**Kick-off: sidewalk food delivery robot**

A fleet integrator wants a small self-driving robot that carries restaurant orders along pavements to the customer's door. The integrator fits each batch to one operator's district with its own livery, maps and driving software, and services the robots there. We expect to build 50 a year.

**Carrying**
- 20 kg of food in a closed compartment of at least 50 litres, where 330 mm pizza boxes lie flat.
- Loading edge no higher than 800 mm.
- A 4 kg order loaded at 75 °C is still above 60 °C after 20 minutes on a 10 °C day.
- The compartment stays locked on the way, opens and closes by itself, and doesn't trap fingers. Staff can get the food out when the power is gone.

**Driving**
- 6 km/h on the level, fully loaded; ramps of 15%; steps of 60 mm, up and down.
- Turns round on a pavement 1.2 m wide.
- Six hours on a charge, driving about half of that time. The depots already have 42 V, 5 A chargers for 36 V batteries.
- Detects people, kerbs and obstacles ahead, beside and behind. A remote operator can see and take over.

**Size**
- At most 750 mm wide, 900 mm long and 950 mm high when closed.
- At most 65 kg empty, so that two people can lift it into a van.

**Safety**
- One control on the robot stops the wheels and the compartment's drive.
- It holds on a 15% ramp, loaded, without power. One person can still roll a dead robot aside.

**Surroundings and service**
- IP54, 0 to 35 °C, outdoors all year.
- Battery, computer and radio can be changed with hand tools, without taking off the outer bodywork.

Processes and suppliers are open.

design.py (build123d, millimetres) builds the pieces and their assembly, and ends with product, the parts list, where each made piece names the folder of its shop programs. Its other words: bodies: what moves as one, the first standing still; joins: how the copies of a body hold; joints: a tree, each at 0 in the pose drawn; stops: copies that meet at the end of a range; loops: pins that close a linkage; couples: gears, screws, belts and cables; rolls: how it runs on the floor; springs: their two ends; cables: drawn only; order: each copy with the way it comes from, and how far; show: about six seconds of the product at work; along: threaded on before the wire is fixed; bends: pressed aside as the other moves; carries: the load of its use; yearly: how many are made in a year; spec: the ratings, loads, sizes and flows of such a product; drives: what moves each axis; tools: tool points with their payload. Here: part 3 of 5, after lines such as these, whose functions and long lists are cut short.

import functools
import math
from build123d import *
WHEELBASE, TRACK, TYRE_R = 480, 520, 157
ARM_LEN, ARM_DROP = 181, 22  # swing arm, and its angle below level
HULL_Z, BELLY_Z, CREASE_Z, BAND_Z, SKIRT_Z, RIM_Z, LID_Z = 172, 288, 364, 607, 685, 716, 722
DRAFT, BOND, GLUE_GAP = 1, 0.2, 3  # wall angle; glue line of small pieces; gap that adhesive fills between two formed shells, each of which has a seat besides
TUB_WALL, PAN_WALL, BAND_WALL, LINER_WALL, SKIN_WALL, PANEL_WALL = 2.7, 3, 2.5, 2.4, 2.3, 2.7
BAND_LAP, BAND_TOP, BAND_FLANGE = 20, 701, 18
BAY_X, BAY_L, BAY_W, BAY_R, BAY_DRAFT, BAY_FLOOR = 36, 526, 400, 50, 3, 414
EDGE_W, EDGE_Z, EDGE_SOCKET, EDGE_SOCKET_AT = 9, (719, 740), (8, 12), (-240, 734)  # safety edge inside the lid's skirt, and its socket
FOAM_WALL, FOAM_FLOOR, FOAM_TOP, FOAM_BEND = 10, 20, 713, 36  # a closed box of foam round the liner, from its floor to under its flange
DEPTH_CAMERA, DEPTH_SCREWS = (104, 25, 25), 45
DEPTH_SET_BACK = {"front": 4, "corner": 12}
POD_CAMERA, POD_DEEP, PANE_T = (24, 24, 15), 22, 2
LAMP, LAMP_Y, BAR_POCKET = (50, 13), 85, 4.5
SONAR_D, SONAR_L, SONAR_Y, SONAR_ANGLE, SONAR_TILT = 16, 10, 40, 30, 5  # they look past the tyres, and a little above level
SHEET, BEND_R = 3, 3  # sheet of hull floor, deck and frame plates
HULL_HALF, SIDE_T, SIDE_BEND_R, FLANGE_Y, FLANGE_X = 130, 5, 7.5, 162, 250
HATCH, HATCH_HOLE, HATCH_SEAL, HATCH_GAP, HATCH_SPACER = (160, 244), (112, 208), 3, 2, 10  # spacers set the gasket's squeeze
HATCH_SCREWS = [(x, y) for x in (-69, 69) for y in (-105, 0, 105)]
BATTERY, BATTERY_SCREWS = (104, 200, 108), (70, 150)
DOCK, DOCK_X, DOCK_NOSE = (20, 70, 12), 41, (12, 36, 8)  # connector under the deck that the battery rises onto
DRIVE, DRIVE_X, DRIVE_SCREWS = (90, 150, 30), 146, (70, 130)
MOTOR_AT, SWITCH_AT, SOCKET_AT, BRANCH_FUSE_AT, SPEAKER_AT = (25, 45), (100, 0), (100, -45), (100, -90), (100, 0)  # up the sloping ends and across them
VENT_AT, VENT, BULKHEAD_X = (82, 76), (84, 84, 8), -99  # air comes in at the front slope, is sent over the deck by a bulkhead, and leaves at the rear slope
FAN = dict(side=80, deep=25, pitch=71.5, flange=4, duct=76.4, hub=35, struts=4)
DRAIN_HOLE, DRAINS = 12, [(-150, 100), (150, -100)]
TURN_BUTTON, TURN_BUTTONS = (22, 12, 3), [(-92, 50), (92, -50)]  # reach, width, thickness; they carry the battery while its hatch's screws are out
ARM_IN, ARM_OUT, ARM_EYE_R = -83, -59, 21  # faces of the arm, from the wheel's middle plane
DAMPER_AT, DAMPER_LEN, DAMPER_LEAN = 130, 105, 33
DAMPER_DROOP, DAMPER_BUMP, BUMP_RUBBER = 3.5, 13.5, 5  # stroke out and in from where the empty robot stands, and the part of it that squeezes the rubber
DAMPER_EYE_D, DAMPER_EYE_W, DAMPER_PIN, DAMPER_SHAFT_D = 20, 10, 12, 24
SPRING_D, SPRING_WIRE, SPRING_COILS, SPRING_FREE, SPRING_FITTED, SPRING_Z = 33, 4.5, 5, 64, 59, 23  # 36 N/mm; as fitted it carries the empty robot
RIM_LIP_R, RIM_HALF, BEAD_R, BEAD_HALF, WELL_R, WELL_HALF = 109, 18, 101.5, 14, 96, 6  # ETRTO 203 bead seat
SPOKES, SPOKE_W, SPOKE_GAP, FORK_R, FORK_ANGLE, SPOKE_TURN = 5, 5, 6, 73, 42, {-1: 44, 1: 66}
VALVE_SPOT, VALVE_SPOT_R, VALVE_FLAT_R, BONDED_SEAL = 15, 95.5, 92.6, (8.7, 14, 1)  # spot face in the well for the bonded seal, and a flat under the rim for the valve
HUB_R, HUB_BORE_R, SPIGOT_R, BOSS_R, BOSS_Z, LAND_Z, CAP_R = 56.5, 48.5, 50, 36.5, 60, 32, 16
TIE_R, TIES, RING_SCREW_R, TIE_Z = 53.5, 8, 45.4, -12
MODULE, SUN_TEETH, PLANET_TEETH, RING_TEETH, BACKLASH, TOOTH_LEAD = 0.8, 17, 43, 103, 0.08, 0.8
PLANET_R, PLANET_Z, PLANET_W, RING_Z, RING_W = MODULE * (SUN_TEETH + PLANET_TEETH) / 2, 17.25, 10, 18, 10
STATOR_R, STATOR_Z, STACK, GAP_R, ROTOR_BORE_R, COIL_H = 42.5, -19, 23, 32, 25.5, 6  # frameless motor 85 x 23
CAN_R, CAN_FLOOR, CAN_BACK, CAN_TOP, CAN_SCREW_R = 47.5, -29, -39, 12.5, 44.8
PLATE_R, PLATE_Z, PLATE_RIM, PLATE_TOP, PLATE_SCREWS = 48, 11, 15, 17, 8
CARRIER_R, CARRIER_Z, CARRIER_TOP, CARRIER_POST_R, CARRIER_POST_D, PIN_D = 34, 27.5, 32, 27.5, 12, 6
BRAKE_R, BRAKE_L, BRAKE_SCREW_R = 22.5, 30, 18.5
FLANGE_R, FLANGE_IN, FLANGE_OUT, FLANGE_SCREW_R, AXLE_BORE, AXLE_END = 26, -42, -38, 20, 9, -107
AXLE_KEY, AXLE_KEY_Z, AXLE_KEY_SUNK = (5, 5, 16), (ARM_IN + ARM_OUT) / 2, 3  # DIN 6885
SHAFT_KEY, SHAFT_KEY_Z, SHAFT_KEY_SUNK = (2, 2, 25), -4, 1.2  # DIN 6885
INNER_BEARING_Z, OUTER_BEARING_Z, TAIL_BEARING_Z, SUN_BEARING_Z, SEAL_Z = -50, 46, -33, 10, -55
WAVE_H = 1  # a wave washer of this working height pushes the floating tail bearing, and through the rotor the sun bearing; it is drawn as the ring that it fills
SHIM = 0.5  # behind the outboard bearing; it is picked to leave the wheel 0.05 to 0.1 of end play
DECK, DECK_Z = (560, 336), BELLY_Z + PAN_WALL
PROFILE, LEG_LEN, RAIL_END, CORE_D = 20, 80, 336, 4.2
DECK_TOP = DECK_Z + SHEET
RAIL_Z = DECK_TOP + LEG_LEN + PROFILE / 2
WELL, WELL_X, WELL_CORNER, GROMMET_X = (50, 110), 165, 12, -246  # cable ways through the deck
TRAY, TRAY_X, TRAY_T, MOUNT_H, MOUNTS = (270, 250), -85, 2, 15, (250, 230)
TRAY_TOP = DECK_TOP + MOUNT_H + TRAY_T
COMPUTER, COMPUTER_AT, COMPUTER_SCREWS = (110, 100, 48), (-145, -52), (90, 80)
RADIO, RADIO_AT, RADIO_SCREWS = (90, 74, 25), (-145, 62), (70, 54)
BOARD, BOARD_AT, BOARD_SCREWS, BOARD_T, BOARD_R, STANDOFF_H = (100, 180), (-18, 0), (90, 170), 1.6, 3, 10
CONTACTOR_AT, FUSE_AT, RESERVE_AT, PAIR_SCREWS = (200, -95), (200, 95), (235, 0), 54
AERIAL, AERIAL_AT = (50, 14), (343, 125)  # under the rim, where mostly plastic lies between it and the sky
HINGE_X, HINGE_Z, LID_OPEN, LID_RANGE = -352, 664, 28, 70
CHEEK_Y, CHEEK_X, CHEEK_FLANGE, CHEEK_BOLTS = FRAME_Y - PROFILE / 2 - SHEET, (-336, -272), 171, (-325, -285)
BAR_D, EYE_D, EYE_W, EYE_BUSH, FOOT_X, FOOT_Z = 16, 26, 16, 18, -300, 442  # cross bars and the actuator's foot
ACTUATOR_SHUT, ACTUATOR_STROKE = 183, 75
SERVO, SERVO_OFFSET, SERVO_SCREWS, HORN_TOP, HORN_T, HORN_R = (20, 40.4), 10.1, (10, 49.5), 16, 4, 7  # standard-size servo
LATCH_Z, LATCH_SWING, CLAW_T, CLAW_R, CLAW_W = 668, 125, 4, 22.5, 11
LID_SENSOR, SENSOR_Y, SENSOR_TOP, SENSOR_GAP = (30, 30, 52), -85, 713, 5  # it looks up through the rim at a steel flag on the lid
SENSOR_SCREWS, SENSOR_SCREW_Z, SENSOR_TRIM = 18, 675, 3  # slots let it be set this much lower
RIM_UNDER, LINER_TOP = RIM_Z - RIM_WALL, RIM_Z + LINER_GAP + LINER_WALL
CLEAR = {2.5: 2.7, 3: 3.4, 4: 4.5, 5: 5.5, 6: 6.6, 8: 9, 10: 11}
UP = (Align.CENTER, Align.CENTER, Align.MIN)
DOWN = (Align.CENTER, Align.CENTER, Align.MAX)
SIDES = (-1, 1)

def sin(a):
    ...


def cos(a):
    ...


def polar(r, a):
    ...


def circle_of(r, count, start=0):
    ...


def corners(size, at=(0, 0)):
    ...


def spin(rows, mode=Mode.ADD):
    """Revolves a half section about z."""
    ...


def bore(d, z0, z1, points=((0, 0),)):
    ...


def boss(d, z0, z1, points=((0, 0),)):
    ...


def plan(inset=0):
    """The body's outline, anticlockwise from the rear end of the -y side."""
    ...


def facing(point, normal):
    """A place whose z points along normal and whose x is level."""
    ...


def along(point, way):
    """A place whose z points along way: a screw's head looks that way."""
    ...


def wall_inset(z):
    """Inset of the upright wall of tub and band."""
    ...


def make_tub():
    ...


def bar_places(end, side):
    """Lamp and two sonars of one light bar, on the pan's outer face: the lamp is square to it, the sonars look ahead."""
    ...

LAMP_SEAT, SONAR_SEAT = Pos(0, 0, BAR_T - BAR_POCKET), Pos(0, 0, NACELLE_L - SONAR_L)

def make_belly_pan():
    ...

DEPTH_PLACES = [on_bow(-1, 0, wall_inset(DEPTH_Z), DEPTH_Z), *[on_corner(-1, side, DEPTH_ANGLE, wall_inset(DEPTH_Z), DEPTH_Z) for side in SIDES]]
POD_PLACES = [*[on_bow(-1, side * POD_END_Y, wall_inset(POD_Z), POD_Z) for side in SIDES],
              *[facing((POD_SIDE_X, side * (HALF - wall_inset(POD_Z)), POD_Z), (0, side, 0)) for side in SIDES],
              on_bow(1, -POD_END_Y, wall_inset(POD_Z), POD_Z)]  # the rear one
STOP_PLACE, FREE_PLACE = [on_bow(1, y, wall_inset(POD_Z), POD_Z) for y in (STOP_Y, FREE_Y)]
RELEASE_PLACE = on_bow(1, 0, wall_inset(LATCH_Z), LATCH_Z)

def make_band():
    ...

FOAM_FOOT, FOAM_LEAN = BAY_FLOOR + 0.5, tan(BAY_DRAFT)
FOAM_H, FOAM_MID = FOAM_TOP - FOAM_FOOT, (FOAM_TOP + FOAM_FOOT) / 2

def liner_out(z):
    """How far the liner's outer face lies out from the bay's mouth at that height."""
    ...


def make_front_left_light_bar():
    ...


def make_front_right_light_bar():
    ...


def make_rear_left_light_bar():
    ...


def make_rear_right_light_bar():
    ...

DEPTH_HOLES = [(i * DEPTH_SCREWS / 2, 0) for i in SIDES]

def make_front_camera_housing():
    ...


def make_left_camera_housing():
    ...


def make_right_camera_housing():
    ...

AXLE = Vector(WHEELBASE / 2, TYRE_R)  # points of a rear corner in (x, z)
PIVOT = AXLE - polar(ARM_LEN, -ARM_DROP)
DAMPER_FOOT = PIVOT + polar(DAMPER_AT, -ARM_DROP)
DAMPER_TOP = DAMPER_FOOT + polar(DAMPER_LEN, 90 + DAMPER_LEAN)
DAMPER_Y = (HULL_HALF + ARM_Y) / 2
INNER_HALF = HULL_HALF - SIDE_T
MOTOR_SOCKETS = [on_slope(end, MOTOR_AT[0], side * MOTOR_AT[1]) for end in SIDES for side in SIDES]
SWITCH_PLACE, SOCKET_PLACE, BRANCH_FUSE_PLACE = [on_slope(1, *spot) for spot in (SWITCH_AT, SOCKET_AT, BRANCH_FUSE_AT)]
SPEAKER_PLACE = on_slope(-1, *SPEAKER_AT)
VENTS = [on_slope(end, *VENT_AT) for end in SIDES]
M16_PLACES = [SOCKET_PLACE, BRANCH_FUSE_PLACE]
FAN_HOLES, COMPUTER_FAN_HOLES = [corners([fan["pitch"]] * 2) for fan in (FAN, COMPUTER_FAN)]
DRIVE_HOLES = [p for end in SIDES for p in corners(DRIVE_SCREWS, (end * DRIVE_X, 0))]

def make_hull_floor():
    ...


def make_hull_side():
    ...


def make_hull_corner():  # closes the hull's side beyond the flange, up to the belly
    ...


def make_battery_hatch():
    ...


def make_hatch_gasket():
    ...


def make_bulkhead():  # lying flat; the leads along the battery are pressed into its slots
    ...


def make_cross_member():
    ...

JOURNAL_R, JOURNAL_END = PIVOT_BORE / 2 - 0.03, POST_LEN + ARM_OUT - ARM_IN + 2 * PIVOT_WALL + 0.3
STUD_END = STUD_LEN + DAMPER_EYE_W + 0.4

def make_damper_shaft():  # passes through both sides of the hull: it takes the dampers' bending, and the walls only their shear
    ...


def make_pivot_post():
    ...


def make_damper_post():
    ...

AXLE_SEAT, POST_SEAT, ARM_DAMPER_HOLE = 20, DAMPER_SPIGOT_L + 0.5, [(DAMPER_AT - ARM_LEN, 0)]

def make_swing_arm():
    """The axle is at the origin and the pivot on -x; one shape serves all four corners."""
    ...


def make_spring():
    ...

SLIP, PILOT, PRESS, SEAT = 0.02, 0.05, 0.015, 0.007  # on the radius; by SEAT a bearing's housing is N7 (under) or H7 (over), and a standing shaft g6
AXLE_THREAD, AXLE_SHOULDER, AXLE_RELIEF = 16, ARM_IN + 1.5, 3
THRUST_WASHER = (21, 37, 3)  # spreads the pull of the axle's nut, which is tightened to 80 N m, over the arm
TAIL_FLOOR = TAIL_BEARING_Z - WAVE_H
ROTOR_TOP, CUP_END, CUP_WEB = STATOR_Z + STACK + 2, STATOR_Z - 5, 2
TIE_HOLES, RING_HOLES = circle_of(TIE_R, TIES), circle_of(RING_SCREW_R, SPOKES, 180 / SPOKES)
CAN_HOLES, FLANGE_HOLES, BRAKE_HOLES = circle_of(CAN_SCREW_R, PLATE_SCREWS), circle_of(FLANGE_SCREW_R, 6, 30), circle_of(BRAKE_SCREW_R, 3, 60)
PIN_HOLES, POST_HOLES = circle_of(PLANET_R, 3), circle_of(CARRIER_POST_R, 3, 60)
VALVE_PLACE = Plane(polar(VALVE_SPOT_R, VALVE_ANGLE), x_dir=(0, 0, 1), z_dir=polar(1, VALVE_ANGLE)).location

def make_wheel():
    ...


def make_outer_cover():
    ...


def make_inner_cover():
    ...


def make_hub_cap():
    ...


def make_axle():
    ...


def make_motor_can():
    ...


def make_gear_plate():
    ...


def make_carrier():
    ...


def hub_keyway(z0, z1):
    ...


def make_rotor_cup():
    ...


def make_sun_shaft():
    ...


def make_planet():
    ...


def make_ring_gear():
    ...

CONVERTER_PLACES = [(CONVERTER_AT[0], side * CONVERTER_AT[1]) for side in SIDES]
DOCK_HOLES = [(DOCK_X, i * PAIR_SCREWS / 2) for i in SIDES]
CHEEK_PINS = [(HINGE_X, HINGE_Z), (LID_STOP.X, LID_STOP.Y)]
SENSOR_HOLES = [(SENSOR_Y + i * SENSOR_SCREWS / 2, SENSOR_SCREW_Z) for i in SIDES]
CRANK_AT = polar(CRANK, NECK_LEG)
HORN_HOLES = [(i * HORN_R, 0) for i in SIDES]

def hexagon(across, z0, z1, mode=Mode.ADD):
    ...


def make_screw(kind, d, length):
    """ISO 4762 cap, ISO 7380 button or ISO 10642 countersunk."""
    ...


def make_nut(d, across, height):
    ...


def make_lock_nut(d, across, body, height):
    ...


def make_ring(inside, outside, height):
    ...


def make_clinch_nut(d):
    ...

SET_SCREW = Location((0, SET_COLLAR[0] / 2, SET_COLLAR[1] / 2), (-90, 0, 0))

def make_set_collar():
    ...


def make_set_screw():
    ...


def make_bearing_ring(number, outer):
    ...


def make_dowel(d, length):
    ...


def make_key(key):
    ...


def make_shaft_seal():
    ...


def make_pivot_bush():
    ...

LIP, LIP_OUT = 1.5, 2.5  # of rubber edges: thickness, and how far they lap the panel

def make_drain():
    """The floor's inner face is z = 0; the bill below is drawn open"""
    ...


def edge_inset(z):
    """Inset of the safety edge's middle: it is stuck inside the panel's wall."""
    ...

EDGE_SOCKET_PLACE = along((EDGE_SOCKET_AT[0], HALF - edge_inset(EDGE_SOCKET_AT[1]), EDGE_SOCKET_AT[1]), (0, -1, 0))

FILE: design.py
def make_safety_edge():
    """Runs all round, and stands 3 proud of the lid's edge: a finger on the rim closes the contact in its hollow before anything hard is near."""
    path, (low, high) = plan(), [(edge_inset(z), z) for z in (EDGE_Z[0] + EDGE_W / 2, EDGE_Z[1] - EDGE_W / 2)]
    with BuildPart() as edge:
        with BuildSketch(Plane(path.position_at(0), x_dir=(0, 1, 0), z_dir=(1, 0, 0))):
            SlotCenterPoint((Vector(low) + Vector(high)) / 2, high, EDGE_W)
            with Locations(low):
                Circle(EDGE_W / 2 - 1.5, mode=Mode.SUBTRACT)
        sweep(path=path)
        with Locations(EDGE_SOCKET_PLACE):
            Cylinder(EDGE_SOCKET[0] / 2, EDGE_SOCKET[1], align=UP)
    return edge.part


def make_edge_strip():
    with BuildPart() as edging:
        for z, height, out in ((-LIP, LIP, LIP_OUT), (0, SHEET, 0), (SHEET, LIP, LIP_OUT)):
            with BuildSketch(Plane.XY.offset(z)):
                RectangleRounded(WELL[0] + 2 * out, WELL[1] + 2 * out, WELL_CORNER + out)
                RectangleRounded(WELL[0] - 2 * LIP, WELL[1] - 2 * LIP, WELL_CORNER - LIP, mode=Mode.SUBTRACT)
            extrude(amount=height)
    return edging.part


BULB_D, BULB_IN, TRIM_H = 12, 3.4, 8


def make_rim_seal():
    """Grips the band's top edge; the rim squeezes its bulb by 2.3. The bulb is drawn solid"""
    path = plan()
    with BuildPart() as seal:
        with BuildSketch(Plane(path.position_at(0), x_dir=(0, 1, 0), z_dir=(1, 0, 0))):
            with Locations(Location((wall_inset(BAND_TOP) + BAND_WALL / 2, BAND_TOP), DRAFT)):
                with Locations((0, LIP)):
                    Rectangle(BAND_WALL + 2 * LIP, TRIM_H + LIP, align=(Align.CENTER, Align.MAX))
                with Locations((BULB_IN, BULB_D / 2)):
                    Circle(BULB_D / 2)
                Rectangle(BAND_WALL, TRIM_H, align=(Align.CENTER, Align.MAX), mode=Mode.SUBTRACT)
        sweep(path=path)
    return seal.part


MOTOR_CABLE = 7


def make_cable_bush():
    """Seals the motor cable in the axle's end, and grips it."""
    with BuildPart() as bush:
        spin([(MOTOR_CABLE / 2, -3), (6.5, -3, 1), (6.5, 0), (AXLE_BORE / 2 + 0.2, 0), (AXLE_BORE / 2 + 0.2, 10, 0.5), (MOTOR_CABLE / 2, 10)])
    return bush.part


# ==== Bought units

def make_tyre():
    def both(points):
        return [*[(r, -z) for r, z in points], *points[::-1]]
    outside, inside = both([(RIM_LIP_R + 0.5, 17), (129, 29), (146, 23)]), both([(112, 11), (129, 24.5), (143, 19)])
    with BuildPart() as tyre:
        with BuildSketch(Plane.XZ):
            with BuildLine():
                for arc, crown in ((outside, TYRE_R), (inside, TYRE_R - 6)):
                    ThreePointArc(*arc[:3])
                    ThreePointArc(arc[2], (crown, 0), arc[3])
                    ThreePointArc(*arc[3:])
                for way, k in ((-1, 0), (1, -1)):
                    Polyline(outside[k], (RIM_LIP_R + 0.5, way * BEAD_HALF), (BEAD_R, way * BEAD_HALF), (BEAD_R, way * 9), inside[k])
            make_face()
            with Locations((TYRE_R - 0.8, -7), (TYRE_R - 0.8, 7)):
                Rectangle(4, 2.4, mode=Mode.SUBTRACT)  # tread grooves
        revolve(axis=Axis.Z)
        with PolarLocations(150, 40):
            with Locations(Location((0, 0, 19), (0, -42, 0)), Location((0, 0, -19), (0, 42, 0))):
                Box(4, 2.4, 15, mode=Mode.SUBTRACT)  # shoulder sipes
    return tyre.part


VALVE_D, VALVE_ELBOW, VALVE_REACH, VALVE_THREAD = 12, -15, 24, -9
VALVE_SEAT = VALVE_FLAT_R - VALVE_SPOT_R


def make_valve():
    """Its stem turns outward between the spokes, where a pump's chuck has room."""
    with BuildPart() as valve:
        spin([(0, VALVE_ELBOW - 5), (VALVE_D / 2, VALVE_ELBOW - 5, 1.5), (VALVE_D / 2, VALVE_SEAT), (0, VALVE_SEAT)])
        with Locations(Location((0, 0, VALVE_ELBOW), (0, 90, 0))):
            Cylinder(3.85, VALVE_REACH, align=UP)
            Cylinder(1.5, VALVE_REACH - 2, align=UP, mode=Mode.SUBTRACT)  # up to the core, which is not drawn
        bore(8, VALVE_SEAT, VALVE_THREAD - 1)
        bore(4, VALVE_SEAT, VALVE_ELBOW - 2)
    return valve.part


def make_valve_screw():
    _, head, seal = BONDED_SEAL
    with BuildPart() as screw:
        spin([(1.5, VALVE_THREAD), (4, VALVE_THREAD, 0.5), (4, seal), (head / 2, seal), (head / 2, seal + 3, 0.8), (1.5, seal + 3)])
        hexagon(4, seal + 0.5, seal + 3, Mode.SUBTRACT)
    return screw.part


SLOTS, POLES = 24, 28


def make_stator_stack():
    with BuildPart() as stack:
        with BuildSketch(Plane.XY.offset(STATOR_Z)):
            Circle(STATOR_R - SLIP)
            Circle(GAP_R, mode=Mode.SUBTRACT)
            with PolarLocations(GAP_R, SLOTS):
                Rectangle(2.4, 1.2, mode=Mode.SUBTRACT)  # slot mouths
        extrude(amount=STACK)
        chamfer(stack.edges().filter_by(lambda e: e.is_closed), 0.3)
    return stack.part


def make_stator_windings():
    with BuildPart() as windings:
        for z in (STATOR_Z - COIL_H, STATOR_Z + STACK):
            with BuildSketch(Plane.XY.offset(z)):
                with PolarLocations(GAP_R + 4.6, SLOTS, 180 / SLOTS):
                    Rectangle(6.4, 7.6)  # coil heads
                Circle(GAP_R + 6)
                Circle(GAP_R + 1.6, mode=Mode.SUBTRACT)
            extrude(amount=COIL_H)
    return windings.part


HALL_Z, PHASE_R, TAG_H = STATOR_Z - COIL_H - 1.2, 36, 1.5


def make_hall_board():
    with BuildPart() as board:
        with BuildSketch(Plane.XY.offset(HALL_Z)):
            SlotArc(Edge.make_three_point_arc(*[polar(GAP_R + 4.6, a) for a in (-60, 0, 60)]), 6.4)
        extrude(amount=1.2)
        with Locations((PHASE_R, -0.5, HALL_Z)):
            Box(3, 5.4, TAG_H, align=DOWN)  # solder terminal of the three phases
    return board.part


def make_rotor():
    with BuildPart() as rotor:
        with BuildSketch(Plane.XY.offset(ROTOR_TOP)):
            Circle(GAP_R - 0.6)
            Circle(ROTOR_BORE_R, mode=Mode.SUBTRACT)
            with PolarLocations(GAP_R - 0.6, POLES):
                Rectangle(5.5, 0.5, mode=Mode.SUBTRACT)  # between the magnets
        extrude(amount=-STACK - 4)
        chamfer(rotor.edges().filter_by(lambda e: e.is_closed), 0.3)
    return rotor.part


def make_encoder_reader():
    with BuildPart() as reader:
        with BuildSketch(Plane.XY.offset(CAN_FLOOR)):
            SlotArc(Edge.make_three_point_arc(*[polar(28.5, a) for a in (11, 25, 40)]), 8)
        extrude(amount=CUP_END - CAN_FLOOR - 0.6)
    return reader.part


BRAKE_DISC, BRAKE_SEAT = (CAN_FLOOR + 2.5, CAN_FLOOR + 7), CAN_FLOOR + 25


def make_brake_body():
    top, recess = CAN_FLOOR + BRAKE_L, TAIL_BEARING_Z + 5.3  # the tail bearing floats in the recess
    with BuildPart() as body:
        spin([(7, CAN_FLOOR), (BRAKE_R, CAN_FLOOR), (BRAKE_R, top, 0.5), (7.5, top), (7.5, BRAKE_DISC[1]), (15.5, BRAKE_DISC[1]), (15.5, BRAKE_DISC[0]), (5, BRAKE_DISC[0]),
              (5, recess), (7, recess)])
        with Locations((BRAKE_R + 5, -3, CAN_FLOOR)):
            Box(12, 3, 2, align=UP)  # lead-out
        bore(3.2, CAN_FLOOR, top, BRAKE_HOLES)
        bore(6, BRAKE_SEAT, top, BRAKE_HOLES)
    return body.part


def make_brake_disc():
    with BuildPart() as disc:
        boss(30, BRAKE_DISC[0] + 0.05, BRAKE_DISC[1] - 0.05)
        boss(14, BRAKE_DISC[0] + 0.05, BRAKE_SEAT)
        bore(8, CAN_FLOOR, BRAKE_SEAT)
        chamfer(disc.edges().group_by(Axis.Z)[-1].sort_by(SortBy.RADIUS)[0], 1.5)  # leads the shaft and its key in
        hub_keyway(CAN_FLOOR, BRAKE_SEAT)
    return disc.part


DAMPER_BODY = (DAMPER_LEN - 57, DAMPER_LEN - 11)  # ends of the cylinder
DAMPER_EYE_TURNED = 20.5  # over the corners of the upper eye, which the seat rings pass


def eye(z, outside, inside, width):
    with Locations(Location((0, 0, z), (90, 0, 0))):
        Cylinder(outside / 2, width)
        Cylinder(inside / 2, 2 * width, mode=Mode.SUBTRACT)


PISTON_Z, PISTON_H, COLLAR_Z, SEAT_H, LOCK_H = DAMPER_BODY[0] + 4 + DAMPER_DROOP, 6, SPRING_Z + 3, 5, 4


def make_damper_body():
    low, high = DAMPER_BODY
    floor, roof, neck = PISTON_Z - DAMPER_DROOP, PISTON_Z + PISTON_H + DAMPER_BUMP, DAMPER_LEN - 8
    turned, top = DAMPER_EYE_TURNED / 2, DAMPER_LEN + DAMPER_EYE_D / 2
    with BuildPart() as body:
        spin([(4.04, low), (11, low, 1), (11, high, 1), (4.5, high), (4.5, neck), (0, neck), (0, roof), (8, roof), (8, floor), (4.04, floor)])
        eye(DAMPER_LEN, DAMPER_EYE_D, DAMPER_PIN, DAMPER_EYE_W)
        spin([(turned, high), (DAMPER_EYE_D, high), (DAMPER_EYE_D, top), (turned, top)], Mode.SUBTRACT)
    return body.part


def make_damper_rod():
    with BuildPart() as rod:
        spin([(0, 8), (4.5, 8), (4.5, SPRING_Z - 8), (17, SPRING_Z - 3), (17, SPRING_Z), (11.5, SPRING_Z), (11.5, COLLAR_Z), (4, COLLAR_Z),
              (4, PISTON_Z), (7.96, PISTON_Z), (7.96, PISTON_Z + PISTON_H), (0, PISTON_Z + PISTON_H)])
        eye(0, DAMPER_EYE_D, DAMPER_PIN, DAMPER_EYE_W)
    return rod.part


def make_bump_rubber():
    top = DAMPER_BODY[0] - DAMPER_BUMP + BUMP_RUBBER
    with BuildPart() as rubber:
        spin([(4, COLLAR_Z), (10, COLLAR_Z), (10, top, 2), (4, top)])
    return rubber.part


def make_seat_ring(height):
    with BuildPart() as ring:
        boss(34, 0, height)
        bore(22, 0, height)
        bore(4, 0, height, circle_of(17.5, 6))  # for a hook spanner
    return ring.part


GEARBOX_Z, GEARBOX_H, MOTOR_OFFSET, MOTOR_L, ROD_D, ROD_FOOT = 15, 30, 38, 58, 20, 50


def make_actuator_housing():
    top = GEARBOX_Z + GEARBOX_H
    with BuildPart() as housing:
        with BuildSketch(Plane.XY.offset(GEARBOX_Z)):
            SlotCenterPoint((0, MOTOR_OFFSET / 2), (0, 0), 44)
        extrude(amount=GEARBOX_H)
        boss(33, top, ACTUATOR_SHUT - 20)
        boss(38, top, top + MOTOR_L, [(0, MOTOR_OFFSET)])
        boss(EYE_W - 1, 10, GEARBOX_Z)
        eye(0, EYE_D, EYE_BUSH, EYE_W)
        bore(ROD_D + 0.1, ROD_FOOT, ACTUATOR_SHUT)
    return housing.part


def make_actuator_rod():
    with BuildPart() as rod:
        boss(ROD_D, ROD_FOOT, ACTUATOR_SHUT - 16)
        boss(EYE_W - 1, ACTUATOR_SHUT - 16, ACTUATOR_SHUT - 10)
        eye(ACTUATOR_SHUT, EYE_D, EYE_BUSH, EYE_W)
    return rod.part


SERVO_BACK, SERVO_TOP, SERVO_EAR = -26.7, 10, 2.5


def make_servo_case():
    with BuildPart() as case:
        with Locations((0, -SERVO_OFFSET, SERVO_BACK)):
            Box(*SERVO, SERVO_TOP - SERVO_BACK, align=UP)
        with Locations((0, -SERVO_OFFSET, 0)):
            Box(SERVO[0] - 1, 54.5, SERVO_EAR, align=UP)
        boss(13, SERVO_TOP, SERVO_TOP + 1.5)
        bore(CLEAR[3], 0, SERVO_EAR, corners(SERVO_SCREWS, (0, -SERVO_OFFSET)))
        bore(6.06, 3, HORN_TOP)
    return case.part


def make_servo_horn():
    with BuildPart() as horn:
        boss(6, 3, HORN_TOP - HORN_T)
        boss(20, HORN_TOP - HORN_T, HORN_TOP)
        bore(3, HORN_TOP - HORN_T, HORN_TOP, HORN_HOLES)
        bore(5.5, HORN_TOP - 1.5, HORN_TOP)  # over its own screw
    return horn.part


UNIT_THREAD, PLUG_H, EAR_T = 7, 8, 3


def make_unit(size, holes, plugs=(), fins=0, d=4, ears=False):
    """A boxed unit that stands on z = 0, with tapped holes below or ears that are screwed from above, and cooling ribs and keyed sockets on top."""
    with BuildPart() as unit:
        with BuildSketch():
            RectangleRounded(*size[:2], 5)
        extrude(amount=size[2])
        if fins:
            with Locations((0, 0, size[2])):
                with GridLocations(size[0] / (fins + 1), 0, fins, 1):
                    Box(size[0] / (fins + 1) / 2, size[1] * 0.45, 8, align=DOWN, mode=Mode.SUBTRACT)
        for x, y in plugs:
            with Locations((x, y, size[2])):
                Box(11, 11, PLUG_H, align=UP)
        bore(CLEAR[d] if ears else d, 0, UNIT_THREAD, holes)
        if ears:
            with Locations(*[(x * 1.15, y * 1.15, EAR_T) for x, y in holes]):
                Box(19, 19, size[2], align=UP, mode=Mode.SUBTRACT)
    return unit.part


HATCH_Z = HULL_Z - HATCH_GAP - SHEET
PAIR, DOCK_PAIR = [(i * PAIR_SCREWS / 2, 0) for i in SIDES], [(0, y) for _, y in DOCK_HOLES]


def make_battery():
    with BuildPart() as battery:
        add(make_unit(BATTERY, corners(BATTERY_SCREWS), d=5))
        with Locations((DOCK_X, 0, DECK_Z - DOCK[2] - DOCK_NOSE[2] - HATCH_Z - SHEET)):
            Box(DOCK_NOSE[0] + 0.4, DOCK_NOSE[1] + 0.4, DOCK_NOSE[2], align=UP, mode=Mode.SUBTRACT)  # socket for load and charger
    return battery.part

def make_battery_dock():
    with BuildPart() as dock:
        add(make_unit(DOCK, DOCK_PAIR))
        with Locations((0, 0, DOCK[2])):
            Box(*DOCK_NOSE, align=UP)
        chamfer(dock.edges().group_by(Axis.Z)[-1], 2.5)
    return dock.part


DRIVE_PLUGS = [(-11, -MOTOR_AT[1]), (-11, MOTOR_AT[1]), (-33, -45), (-33, -62), (-33, 45)]  # two motors, plus, minus, CAN
COMPUTER_PLUGS = [(x, y) for y in (-36, 36) for x in range(-45, 46, 18)]  # cameras, supply, network, CAN
RADIO_PLUGS = [(0, -26), (32, -26), (32, 26)]  # network, supply, aerials
CONVERTER_PLUGS = [(15, 26), (-15, 26)]  # in, out
RESERVE_PLUGS = [(-15, 26)]
FUSE, FUSE_PLUGS = (70, 30, 22), [(-15, 0), (15, 0)]
CONTACTOR_H, CONTACTOR_PLUGS = 46, [(-10, 0), (10, 0), (0, -12)]  # in, out, coil


def make_contactor():
    with BuildPart() as contactor:
        add(make_unit((70, 30, 9), PAIR, ears=True))
        boss(38, 0, CONTACTOR_H)
        boss(9, CONTACTOR_H, CONTACTOR_H + PLUG_H, CONTACTOR_PLUGS)
    return contactor.part


def make_computer():
    """Its fan blows down into the ribs, which are open at both ends."""
    with BuildPart() as computer:
        add(make_unit(COMPUTER, corners(COMPUTER_SCREWS), COMPUTER_PLUGS))
        with Locations((0, 0, COMPUTER[2])):
            with GridLocations(0, 6, 1, 5):
                Box(COMPUTER[0], 4, 18, align=DOWN, mode=Mode.SUBTRACT)
        bore(4, COMPUTER[2] - UNIT_THREAD, COMPUTER[2], COMPUTER_FAN_HOLES)
    return computer.part


FAN_STRUT, FAN_BLADES = 3, 7


def make_fan_frame(side, deep, pitch, flange, duct, hub, struts):
    """It blows toward -z, out of its face at z = 0."""
    with BuildPart() as frame:
        with BuildSketch(Plane.XY, Plane.XY.offset(deep - flange)):
            RectangleRounded(side, side, 3.5)
        extrude(amount=flange)
        boss(side - 0.4, 0, deep)
        bore(duct, 0, deep)
        boss(hub, 0, FAN_STRUT)
        with PolarLocations((duct + hub) / 4, struts):
            Box((duct - hub) / 2 + 1.5, 4, FAN_STRUT, align=UP)
        bore(4.3, 0, deep, corners((pitch, pitch)))
        boss(3, FAN_STRUT, deep - 4)  # spindle
    return frame.part


def make_fan_rotor(deep, duct, hub, **_):  # flat blades
    low, high = FAN_STRUT + 0.4, deep - 0.5
    with BuildPart() as rotor:
        boss(hub, low, high)
        with PolarLocations((duct + hub) / 4, FAN_BLADES):
            with Locations(Location((0, 0, (low + high) / 2), (55, 0, 0))):
                Box((duct - hub) / 2 + 8, high - low, 1.2)
        with Locations((0, 0, low)):
            Cylinder(duct / 2 - 1, high - low, align=UP, mode=Mode.INTERSECT)
        bore(3.06, low, deep - 3.9)
    return rotor.part


def make_vent_filter():
    """Louvres that shed water, over a filter mat; the mat is not drawn"""
    with BuildPart() as vent:
        with BuildSketch():
            RectangleRounded(*VENT[:2], 5)
        extrude(amount=VENT[2])
        bore(FAN["duct"], 0, VENT[2] - 3)
        with BuildSketch(Plane.XY.offset(VENT[2])):
            with GridLocations(0, 8, 1, 9):
                Rectangle(VENT[0], 5)
            Circle(FAN["duct"] / 2 - 1, mode=Mode.INTERSECT)
        extrude(amount=-3, mode=Mode.SUBTRACT)
        bore(CLEAR[4], 0, EAR_T, FAN_HOLES)
        bore(9, EAR_T, VENT[2], FAN_HOLES)
    return vent.part


def make_mount():
    with BuildPart() as mount:
        boss(15, 0, MOUNT_H)
        bore(4, 0, 5)
        bore(4, MOUNT_H - 5, MOUNT_H)
    return mount.part


SWITCH_BACK, SOCKET_BACK, SPEAKER_BACK, STOP_BACK = -30, -18, -SHEET - 18, -42


def make_main_switch():
    with BuildPart() as switch:
        spin([(0, SWITCH_BACK), (11, SWITCH_BACK, 1), (11, 0), (15, 0), (15, 5, 1.5), (0, 5)])
        with Locations((0, 0, 5)):
            Box(22, 6, 10, align=UP)
    return switch.part


def make_charging_socket():
    with BuildPart() as socket:
        spin([(0, SOCKET_BACK), (8, SOCKET_BACK, 1), (8, 0), (11, 0), (11, 2), (9.5, 2), (9.5, 10, 1), (0, 10)])
    return socket.part


GLAND_THREAD, GLAND_HEX, GLAND_H, GLAND_SEAL, GLAND_GRIP = -7, 5.8, 24, 17, 11
PLUG_D, BARREL_D, PLUG_NOSE, PLUG_SEAT, PLUG_END, MOTOR_SOCKET_BACK, FUSE_BACK = 13, 12, 16, 27, 55, -12, -32


def make_motor_gland():
    """Body and dome nut in one"""
    with BuildPart() as gland:
        spin([(6.9, GLAND_THREAD), (10, GLAND_THREAD, 0.7), (10, 0), (10.25, 0), (10.25, GLAND_HEX + 1), (11.5, GLAND_HEX + 1), (11.5, GLAND_H, 3.5), (6.9, GLAND_H)])
        hexagon(24, 0, GLAND_HEX)
        hexagon(24, GLAND_HEX + 1, 15.5)
        bore(13.8, GLAND_THREAD, GLAND_H)
        bore(GLAND_SEAL, GLAND_HEX, GLAND_H - 4)
    return gland.part


def make_motor_socket():
    """The end of the drive's lead; the gland grips its barrel."""
    with BuildPart() as socket:
        spin([(0, MOTOR_SOCKET_BACK), (BARREL_D / 2, MOTOR_SOCKET_BACK, 1.5), (BARREL_D / 2, PLUG_SEAT, 0.5), (4.5, PLUG_SEAT, 0.3), (4.5, PLUG_NOSE - 0.5), (0, PLUG_NOSE - 0.5)])
    return socket.part


def make_motor_plug():
    """Slim enough for the arm's bore and the axle's nut to pass over it."""
    with BuildPart() as plug:
        spin([(0, PLUG_NOSE), (4.52, PLUG_NOSE, 0.5), (4.52, PLUG_SEAT), (PLUG_D / 2, PLUG_SEAT, 0.5), (PLUG_D / 2, PLUG_END - 10), (4.5, PLUG_END), (0, PLUG_END)])
    return plug.part


def make_branch_fuse():
    with BuildPart() as holder:
        spin([(0, FUSE_BACK), (8, FUSE_BACK, 1), (8, 0), (11, 0), (11, 3), (9, 3), (9, 14, 1), (0, 14)])
    return holder.part


BUTTON_TOP = HULL_Z - HATCH_SEAL - SHEET - 1  # they swing under the hatch before its gasket touches
BUTTON_FOOT = BUTTON_TOP - TURN_BUTTON[2]


def make_button_post():
    with BuildPart() as post:
        spin([(0, BUTTON_FOOT - 2), (5, BUTTON_FOOT - 2, 0.5), (5, BUTTON_FOOT), (3, BUTTON_FOOT), (3, BUTTON_TOP), (5, BUTTON_TOP), (5, HULL_Z), (2.5, HULL_Z), (2.5, HULL_Z + 7, 0.5), (0, HULL_Z + 7)])
        hexagon(3, BUTTON_FOOT - 2, BUTTON_FOOT, Mode.SUBTRACT)
    return post.part


def make_turn_button():
    reach, width, thick = TURN_BUTTON
    with BuildPart() as button:
        with BuildSketch(Plane.XY.offset(BUTTON_FOOT)):
            SlotCenterPoint(((reach - width / 2) / 2, 0), (0, 0), width)
            Circle(3.02, mode=Mode.SUBTRACT)
        extrude(amount=thick)
        chamfer(button.faces().sort_by(Axis.Z)[-1].outer_wire().edges(), 1.2)  # lead-in
    return button.part


def make_aerial():
    with BuildPart() as aerial:
        spin([(0, -AERIAL[1]), (AERIAL[0] / 2, -AERIAL[1], 3), (AERIAL[0] / 2, 0), (0, 0)])
    return aerial.part


def make_speaker():
    with BuildPart() as speaker:
        spin([(0, SPEAKER_BACK), (13, SPEAKER_BACK), (13, -SHEET - 10), (25, -SHEET - 3), (25, -SHEET), (21, -SHEET), (6, -SHEET - 6), (0, -SHEET - 5)])
    return speaker.part


STOP_NUT = -BAND_WALL - 0.04


def make_stop_button():
    with BuildPart() as button:
        spin([(0, -14), (11, -14), (11, 0), (14.5, 0), (14.5, 5), (11, 6), (11, 12), (20, 12, 1), (20, 19), (14, 23), (0, 24)])
    return button.part


FREE_BACK, LOCK_BACK = -38, -9


def make_brake_release():  # drawn with its key out, which it is in service
    with BuildPart() as switch:
        spin([(0, FREE_BACK), (11, FREE_BACK, 1), (11, 0), (12.5, 0), (12.5, 2.5, 1), (8, 2.5), (8, 6, 0.8), (0, 6)])
        with Locations((0, 0, 6)):
            Box(2, 8, 14, align=DOWN, mode=Mode.SUBTRACT)  # keyway
    return switch.part


def make_release_lock():
    with BuildPart() as lock:
        spin([(0, LOCK_BACK), (8, LOCK_BACK, 0.5), (8, 0), (9.5, 0), (9.5, 4, 1), (6, 4), (6, 3.5), (0, 3.5)])
        Box(2, 7, 8, mode=Mode.SUBTRACT)  # keyway
    return lock.part


def make_stop_contacts():
    with BuildPart() as block:
        boss(29, STOP_NUT, -10)
        with Locations((0, 0, -10)):
            Box(30, 36, -10 - STOP_BACK, align=DOWN)
        bore(22, 0, -16)
    return block.part


def make_depth_camera():
    wide, high, deep = DEPTH_CAMERA
    with BuildPart() as camera:
        with BuildSketch():
            SlotOverall(wide, high)
        extrude(amount=-deep)
        with BuildSketch():
            SlotOverall(wide - 3, high - 3)
        extrude(amount=-2, mode=Mode.SUBTRACT)
        bore(3, -deep, 5 - deep, DEPTH_HOLES)
    return camera.part


def make_depth_camera_glass():
    with BuildPart() as glass:
        with BuildSketch():
            SlotOverall(DEPTH_CAMERA[0] - 3, DEPTH_CAMERA[1] - 3)
        extrude(amount=-2)
        bore(10, 0, -0.6, [(x, 0) for x in (-38, -12, 12, 38)])  # two imagers, projector, colour camera
    return glass.part


def make_wide_camera():
    with BuildPart() as camera:
        Box(*POD_CAMERA, align=UP)
        boss(14, POD_CAMERA[2], POD_DEEP - PANE_T - 0.5)
    return camera.part


def make_lamp():
    with BuildPart() as lamp:
        with BuildSketch():
            SlotOverall(*LAMP)
        extrude(amount=BAR_POCKET + 1.5)
        fillet(lamp.edges().group_by(Axis.Z)[-1], 1.4)
    return lamp.part


def make_sonar():
    with BuildPart() as sonar:
        spin([(0, 0), (SONAR_D / 2, 0), (SONAR_D / 2, SONAR_L, 0.4), (0, SONAR_L)])
    return sonar.part


SENSOR_PAIR = [(y - SENSOR_Y, 0) for y, _ in SENSOR_HOLES]


def make_lid_sensor():
    """Its back is z = 0; it senses toward +y."""
    deep, wide, high = LID_SENSOR
    with BuildPart() as sensor:
        with Locations((0, SENSOR_TOP - SENSOR_SCREW_Z - high / 2)):
            Box(wide, high, deep, align=UP)
        bore(4, 0, UNIT_THREAD, SENSOR_PAIR)
    return sensor.part



CORNERS = [(end, side) for end in SIDES for side in SIDES]
CORNER_NAMES = ["front left", "front right", "rear left", "rear right"]
FLIP = Rot(180, 0, 0)
HUBS = [Plane((end * AXLE.X, side * TRACK / 2, AXLE.Y), x_dir=(end * cos(ARM_DROP), 0, -sin(ARM_DROP)), z_dir=(0, side, 0)).location for end, side in CORNERS]
TURNS = [side * (90 - end * (90 + ARM_DROP) - SPOKE_TURN[side]) % (360 / SPOKES) for end, side in CORNERS]
RATIO = RING_TEETH / SUN_TEETH
WHEELS = [hub * Rot(0, 0, turn) for hub, turn in zip(HUBS, TURNS)]
ROTORS = [hub * Rot(0, 0, -turn * RATIO) for hub, turn in zip(HUBS, TURNS)]
PLANETS = [hub * Pos(x, y, PLANET_Z) * Rot(0, 0, (120 * k * (SUN_TEETH + PLANET_TEETH) + turn * RING_TEETH) / PLANET_TEETH)
           for hub, turn in zip(HUBS, TURNS) for k, (x, y) in enumerate(PIN_HOLES)]
POSTS = [along((end * PIVOT.X, side * HULL_HALF, PIVOT.Y), (0, side, 0)) for end, side in CORNERS]
DAMPERS = [Location((end * DAMPER_FOOT.X, side * DAMPER_Y, DAMPER_FOOT.Y), (0, -end * DAMPER_LEAN, 0)) for end, side in CORNERS]
TOP_POSTS = [along((end * DAMPER_TOP.X, side * HULL_HALF, DAMPER_TOP.Y), (0, side, 0)) for end, side in CORNERS]
FOOT_POSTS = [hub * Pos(*ARM_DAMPER_HOLE[0], ARM_IN) * FLIP for hub in HUBS]
DAMPER_SHAFTS = [Location((end * DAMPER_TOP.X, 0, DAMPER_TOP.Y), (90, 0, 0)) for end in SIDES]
SET_COLLARS = [facing((end * DAMPER_TOP.X, side * INNER_HALF, DAMPER_TOP.Y), (0, -side, 0)) for end, side in CORNERS]
FAN_PLACE = VENTS[0] * Pos(0, 0, -SHEET - FAN["deep"])
VENT_NUTS = [VENTS[0] * Pos(0, 0, -SHEET - FAN["flange"]), VENTS[1] * Pos(0, 0, -SHEET)]
HINGE = Pos(HINGE_X, 0, HINGE_Z) * Rot(0, -LID_OPEN, 0)
LID = HINGE * Pos(-HINGE_X, 0, -HINGE_Z)
CRANK_PIN = (HINGE * Pos(CRANK_AT.X, 0, CRANK_AT.Y)).position
FOOT_PIN = Vector(FOOT_X, 0, FOOT_Z)
ACTUATOR = Pos(FOOT_PIN) * Rot(0, math.degrees(math.atan2(CRANK_PIN.X - FOOT_X, CRANK_PIN.Z - FOOT_Z)), 0)
ACTUATOR_OUT = (CRANK_PIN - FOOT_PIN).length - ACTUATOR_SHUT
OUTWARD = [Rot(-side * 90, 0, 0) for side in SIDES]  # z toward that side
CHEEK_FIXINGS = [Pos(x, 0, RAIL_Z) * out for out in OUTWARD for x in CHEEK_BOLTS]
PIN_PLACES = [Pos(x, 0, z) * out for out in OUTWARD for x, z in CHEEK_PINS]
BOTH_NECKS = [FLIP, Location()]
BUTTON_PLACES = [Location((x, y, 0), (0, 0, 180 * (x > 0))) for x, y in TURN_BUTTONS]
SERVO_PLACE = facing((RAIL_END + SHEET, 0, LATCH_Z), (1, 0, 0))
HORN = SERVO_PLACE * Rot(0, 0, -LATCH_SWING)
SENSOR_PLACE = facing((RAIL_END + SHEET, SENSOR_Y, SENSOR_SCREW_Z), (1, 0, 0))
LEAN = Rot(DRAFT, 0, 0)
PODS, STOP, FREE, RELEASE = [place * LEAN for place in POD_PLACES], STOP_PLACE * LEAN, FREE_PLACE * LEAN, RELEASE_PLACE * LEAN
DEPTH_CAMERAS = [place * Pos(0, 0, -DEPTH_SET_BACK[kind]) for place, kind in zip(DEPTH_PLACES, ("front", "corner", "corner"))]
LAMPS = [bar_places(end, side)[0] * LAMP_SEAT for end, side in CORNERS]
SONARS = [place * SONAR_SEAT for end, side in CORNERS for place in bar_places(end, side)[1:]]
DRIVES = [Location((end * DRIVE_X, 0, HULL_Z + SHEET), (0, 0, 90 - end * 90)) for end in SIDES]
CONVERTERS = [Location((x, y, DECK_TOP), (0, 0, 0 if y < 0 else -90)) for x, y in CONVERTER_PLACES]
COMPUTER_PLACE, RADIO_PLACE = Pos(*COMPUTER_AT, TRAY_TOP), Pos(*RADIO_AT, TRAY_TOP)
COMPUTER_FAN_PLACE = COMPUTER_PLACE * Pos(0, 0, COMPUTER[2])
CONTACTOR_PLACE, FUSE_PLACE, RESERVE_PLACE = [Pos(*spot, DECK_TOP) for spot in (CONTACTOR_AT, FUSE_AT, RESERVE_AT)]
AERIAL_PLACE = Pos(*AERIAL_AT, RIM_UNDER)
BOARD_PLACE = Pos(*BOARD_AT, TRAY_TOP - TRAY_T + STANDOFF_H)
FOAM_OUT, BEND_Z = liner_out(FOAM_MID), FOAM_MID + FOAM_BEND * sin(BAY_DRAFT)
BEND_OUT = liner_out(BEND_Z) - FOAM_BEND / cos(BAY_DRAFT)
SIDE_FOAMS = [facing((BAY_X, side * (BAY_W / 2 + FOAM_OUT), FOAM_MID), (0, side, 0)) * Rot(BAY_DRAFT, 0, 0) for side in SIDES]
END_FOAMS = [facing((BAY_X + end * (BAY_L / 2 + FOAM_OUT), 0, FOAM_MID), (end, 0, 0)) * Rot(BAY_DRAFT, 0, 0) for end in SIDES]
CORNER_FOAMS = [Plane((BAY_X + i * (BAY_L / 2 + BEND_OUT), j * (BAY_W / 2 + BEND_OUT), BEND_Z), x_dir=(i * (i == j), j * (i != j), -FOAM_LEAN), z_dir=(i * FOAM_LEAN, j * FOAM_LEAN, 1)).location
                for i, j in CORNERS]
HERE = [Location()]


def at(places, piece, z=0, points=((0, 0),), turn=Location()):
    """Copies of a piece: in each place, at each point of height z."""
    return [place * Pos(x, y, z) * turn * piece for place in places for x, y in points]


# Screws without a lock nut are set in threadlocker; those through the hull's floor, the hatch and the hub covers in a sealing grade.
SCREWS = {"Brake screw": ("ISO4762", 3, 30), "Plate screw": ("ISO7380", 2.5, 8), "Carrier screw": ("ISO10642", 4, 20), "Axle screw": ("ISO10642", 4, 12),
          "Ring screw": ("ISO7380", 3, 12), "Tie screw": ("ISO4762", 3, 30), "Pivot bolt": ("ISO4762", 10, 100), "Damper bolt": ("ISO4762", 8, 20),
          "Damper foot bolt": ("ISO4762", 8, 50), "Hatch screw": ("ISO7380", 5, 12), "Battery screw": ("ISO7380", 5, 8), "Drive screw": ("ISO7380", 4, 8),
          "Body bolt": ("ISO4762", 6, 25), "Deck bolt": ("ISO4762", 6, 16), "Rail screw": ("ISO7380", 6, 35), "Stand screw": ("ISO7380", 6, 16), "Cheek bolt": ("ISO4762", 5, 35),
          "Deck screw": ("ISO7380", 4, 10), "Dock screw": ("ISO7380", 4, 8), "Mount bolt": ("ISO7380", 4, 8), "Mount screw": ("ISO7380", 4, 6), "Unit screw": ("ISO7380", 4, 8), "Board screw": ("ISO7380", 3, 6),
          "Camera screw": ("ISO7380", 3, 8), "Crank screw": ("ISO10642", 6, 20), "Foot screw": ("ISO7380", 6, 12), "Servo screw": ("ISO7380", 3, 6),
          "Claw screw": ("ISO10642", 3, 8), "Release screw": ("ISO7380", 4, 16), "Keeper screw": ("ISO7380", 5, 30),
          "Pin screw": ("ISO7380", 5, 12), "Cover screw": ("ISO7380", 4, 12), "Rim screw": ("ISO7380", 4, 8), "Lid screw": ("ISO7380", 4, 10), "Head screw": ("ISO7380", 6, 16),
          "Stringer screw": ("ISO7380", 4, 12), "Slide screw": ("ISO7380", 4, 12), "Flag screw": ("ISO7380", 4, 10), "Liner screw": ("ISO7380", 4, 16), "Sensor screw": ("ISO7380", 4, 10), "Vent screw": ("ISO7380", 4, 16), "Fan screw": ("ISO7380", 4, 20)}


def screw(name):
    return make_screw(*SCREWS[name])


if __name__ == "__main__":
    assembly = Compound(children=[
        make_hull_floor(),  # Hull floor-1
        *at([Rot(0, 0, 180), Location()], make_hull_side()),  # Hull side
        *at([facing((0, side * (HULL_HALF - SIDE_T / 2), 0), (0, -end, 0)) for end, side in CORNERS], make_hull_corner(), -SIDE_T / 2),  # Hull corner
        *at([Location((end * PIVOT.X, 0, PIVOT.Y), (90, 0, 0)) for end in SIDES], make_cross_member()),  # Cross member
        *at(HERE, make_clinch_nut(5), HULL_Z + SHEET, HATCH_SCREWS + TURN_BUTTONS),  # Hatch nut
        *at(BUTTON_PLACES, make_button_post()),  # Button post
        *at(BUTTON_PLACES, make_turn_button()),  # Turn button
        *at(HERE, make_drain(), HULL_Z + SHEET, DRAINS),  # Drain
        Pos(0, 0, HATCH_Z) * make_battery_hatch(),  # Battery hatch-1
        Pos(0, 0, HATCH_Z + SHEET) * make_hatch_gasket(),  # Hatch gasket-1
        *at(HERE, make_ring(5.3, HATCH_SPACER, HATCH_GAP), HATCH_Z + SHEET, HATCH_SCREWS),  # Hatch spacer
        *at(HERE, screw("Hatch screw"), HATCH_Z, HATCH_SCREWS, FLIP),  # Hatch screw
        Pos(0, 0, HATCH_Z + SHEET) * make_battery(),  # Battery-1
        *at(HERE, screw("Battery screw"), HATCH_Z, corners(BATTERY_SCREWS), FLIP),  # Battery screw
        *at(DRIVES, make_unit(DRIVE, corners(DRIVE_SCREWS), DRIVE_PLUGS, fins=8)),  # Motor drive
        *at(HERE, screw("Drive screw"), HULL_Z, DRIVE_HOLES, FLIP),  # Drive screw
        *at(MOTOR_SOCKETS, make_motor_gland()),  # Motor gland
        *at(MOTOR_SOCKETS, make_ring(GLAND_GRIP, GLAND_SEAL, GLAND_H - 4 - GLAND_HEX), GLAND_HEX),  # Gland seal
        *at(MOTOR_SOCKETS, make_nut(20, 24, 3), -SHEET - 3),  # Motor gland nut
        *at(MOTOR_SOCKETS, make_motor_socket()),  # Motor socket
        *at(MOTOR_SOCKETS, make_motor_plug()),  # Motor plug
        BRANCH_FUSE_PLACE * make_branch_fuse(),  # Branch fuse-1
        SOCKET_PLACE * make_charging_socket(),  # Charging socket-1
        *at(M16_PLACES, make_nut(16, 22, 4), -SHEET - 4),  # Gland nut
        SWITCH_PLACE * make_main_switch(),  # Main switch-1
        *at([SWITCH_PLACE], make_nut(22, 27, 4), -SHEET - 4),  # Switch nut
        SPEAKER_PLACE * make_speaker(),  # Speaker-1
        *at(VENTS, make_vent_filter()),  # Vent filter
        FAN_PLACE * make_fan_frame(**FAN),  # Inlet fan frame-1
        FAN_PLACE * make_fan_rotor(**FAN),  # Inlet fan rotor-1
        *at(VENTS, screw("Vent screw"), EAR_T, FAN_HOLES),  # Vent screw
        *at(VENT_NUTS, make_lock_nut(4, 7, 3.2, 5), 0, FAN_HOLES, FLIP),  # Vent nut
        facing((BULKHEAD_X, 0, 0), (1, 0, 0)) * make_bulkhead(),  # Bulkhead-1

        *at(POSTS, make_pivot_post()),  # Pivot post
        *at(POSTS, make_ring(11, 34, 3), JOURNAL_END),  # Pivot washer
        *at(POSTS, screw("Pivot bolt"), JOURNAL_END + 3),  # Pivot bolt
        *at(HUBS, make_swing_arm()),  # Swing arm
        *at([hub * Pos(-ARM_LEN, 0, z) * turn for hub in HUBS for z, turn in ((ARM_IN, FLIP), (ARM_OUT, Location()))], make_pivot_bush()),  # Pivot bush
        *at(DAMPER_SHAFTS, make_damper_shaft()),  # Damper shaft
        *at(SET_COLLARS, make_set_collar()),  # Set collar
        *at(SET_COLLARS, make_set_screw(), turn=SET_SCREW),  # Set screw
        *at(FOOT_POSTS, make_damper_post()),  # Damper post
        *at(TOP_POSTS + FOOT_POSTS, make_ring(8.4, 16, 1.6), STUD_END),  # Damper washer
        *at(TOP_POSTS, screw("Damper bolt"), STUD_END + 1.6),  # Damper bolt
        *at(FOOT_POSTS, screw("Damper foot bolt"), STUD_END + 1.6),  # Damper foot bolt
        *at(DAMPERS, make_damper_body()),  # Damper body
        *at(DAMPERS, make_damper_rod()),  # Damper rod
        *at(DAMPERS, make_bump_rubber()),  # Bump rubber
        *at(DAMPERS, make_spring(), SPRING_Z),  # Spring
        *at(DAMPERS, make_seat_ring(SEAT_H), SPRING_Z + SPRING_FITTED),  # Spring seat
        *at(DAMPERS, make_seat_ring(LOCK_H), SPRING_Z + SPRING_FITTED + SEAT_H),  # Seat lock ring

        *at(HUBS, make_axle()),  # Axle
        *at(HUBS, make_key(AXLE_KEY), AXLE_KEY_Z, [(AXLE_SEAT / 2 - AXLE_KEY_SUNK, 0)]),  # Axle key
        *at(HUBS, make_ring(*THRUST_WASHER), ARM_OUT),  # Thrust washer
        *at(HUBS, make_ring(17, 30, 3), ARM_IN, turn=FLIP),  # Axle washer
        *at(HUBS, make_lock_nut(AXLE_THREAD, 24, 14.8, 19.6), ARM_IN - 3, turn=FLIP),  # Axle nut
        *at(HUBS, make_cable_bush(), AXLE_END),  # Cable bush
        *at(HUBS, screw("Axle screw"), FLANGE_IN, FLANGE_HOLES, FLIP),  # Axle screw
        *at(HUBS, make_motor_can()),  # Motor can
        *at(HUBS, make_stator_stack()),  # Stator stack
        *at(HUBS, make_stator_windings()),  # Stator windings
        *at(HUBS, make_hall_board()),  # Hall board
        *at(HUBS, make_encoder_reader()),  # Encoder reader
        *at(HUBS, make_brake_body()),  # Brake body
        *at(HUBS, screw("Brake screw"), BRAKE_SEAT, BRAKE_HOLES),  # Brake screw
        *at(HUBS, make_gear_plate()),  # Gear plate
        *at(HUBS, screw("Plate screw"), PLATE_RIM, CAN_HOLES),  # Plate screw
        *at(HUBS, make_dowel(PIN_D, 20), PLATE_Z + 0.5, PIN_HOLES),  # Planet pin
        *at(HUBS, make_carrier()),  # Carrier
        *at(HUBS, screw("Carrier screw"), CARRIER_TOP, POST_HOLES),  # Carrier screw
        *at(HUBS, make_ring(10.4, 12.8, WAVE_H), TAIL_FLOOR),  # Wave washer
        *at(HUBS, make_bearing_ring(686, True), TAIL_BEARING_Z),  # Tail bearing outer
        *at(ROTORS, make_bearing_ring(686, False), TAIL_BEARING_Z),  # Tail bearing inner
        *at(HUBS, make_bearing_ring(6900, True), SUN_BEARING_Z),  # Sun bearing outer
        *at(ROTORS, make_bearing_ring(6900, False), SUN_BEARING_Z),  # Sun bearing inner
        *at(ROTORS, make_sun_shaft()),  # Sun shaft
        *at(ROTORS, make_key(SHAFT_KEY), SHAFT_KEY_Z, [(4 - SHAFT_KEY_SUNK, 0)]),  # Shaft key
        *at(ROTORS, make_rotor_cup()),  # Rotor cup
        *at(ROTORS, make_rotor()),  # Rotor
        *at(ROTORS, make_ring(2 * ROTOR_BORE_R, 59, 3), CUP_END),  # Encoder ring
        *at(ROTORS, make_brake_disc()),  # Brake disc
        *at(PLANETS, make_planet()),  # Planet
        *at(PLANETS, make_ring(PIN_D + 0.04, 10, 8), 1),  # Planet bearing
        *at(HUBS, make_bearing_ring(6805, False), INNER_BEARING_Z),  # Inboard bearing inner
        *at(WHEELS, make_bearing_ring(6805, True), INNER_BEARING_Z),  # Inboard bearing outer
        *at(HUBS, make_ring(15.1, 21, SHIM), OUTER_BEARING_Z - SHIM),  # Shim
        *at(HUBS, make_bearing_ring(6002, False), OUTER_BEARING_Z),  # Outboard bearing inner
        *at(WHEELS, make_bearing_ring(6002, True), OUTER_BEARING_Z),  # Outboard bearing outer
        *at(WHEELS, make_shaft_seal(), SEAL_Z + 0.5),  # Hub seal
        *at(WHEELS, make_inner_cover()),  # Inner cover
        *at(WHEELS, make_outer_cover()),  # Outer cover
        *at(WHEELS, make_ring_gear()),  # Ring gear
        *at(WHEELS, screw("Ring screw"), LAND_Z, RING_HOLES),  # Ring screw
        *at(WHEELS, screw("Tie screw"), TIE_Z, TIE_HOLES, FLIP),  # Tie screw
        *at(WHEELS, make_hub_cap()),  # Hub cap
        *at(WHEELS, make_wheel()),  # Wheel
        *at(WHEELS, make_tyre()),  # Tyre
        *at(WHEELS, make_valve(), turn=VALVE_PLACE),  # Valve
        *at(WHEELS, make_ring(*BONDED_SEAL), turn=VALVE_PLACE),  # Valve seal
        *at(WHEELS, make_valve_screw(), turn=VALVE_PLACE),  # Valve screw

        make_belly_pan(),  # Belly pan-1
        make_tub(),  # Tub-1
        make_band(),  # Band-1
        make_front_left_light_bar(),  # Front left light bar-1
        make_front_right_light_bar(),  # Front right light bar-1
        make_rear_left_light_bar(),  # Rear left light bar-1
        make_rear_right_light_bar(),  # Rear right light bar-1
        *at(LAMPS[:2], make_lamp()),  # Front lamp
        *at(LAMPS[2:], make_lamp()),  # Rear lamp
        *at(SONARS, make_sonar()),  # Sonar
        DEPTH_PLACES[0] * make_front_camera_housing(),  # Front camera housing-1
        DEPTH_PLACES[1] * make_left_camera_housing(),  # Left camera housing-1
        DEPTH_PLACES[2] * make_right_camera_housing(),  # Right camera housing-1
        *at(DEPTH_CAMERAS, make_depth_camera()),  # Depth camera
        *at(DEPTH_CAMERAS, make_depth_camera_glass()),  # Depth camera glass
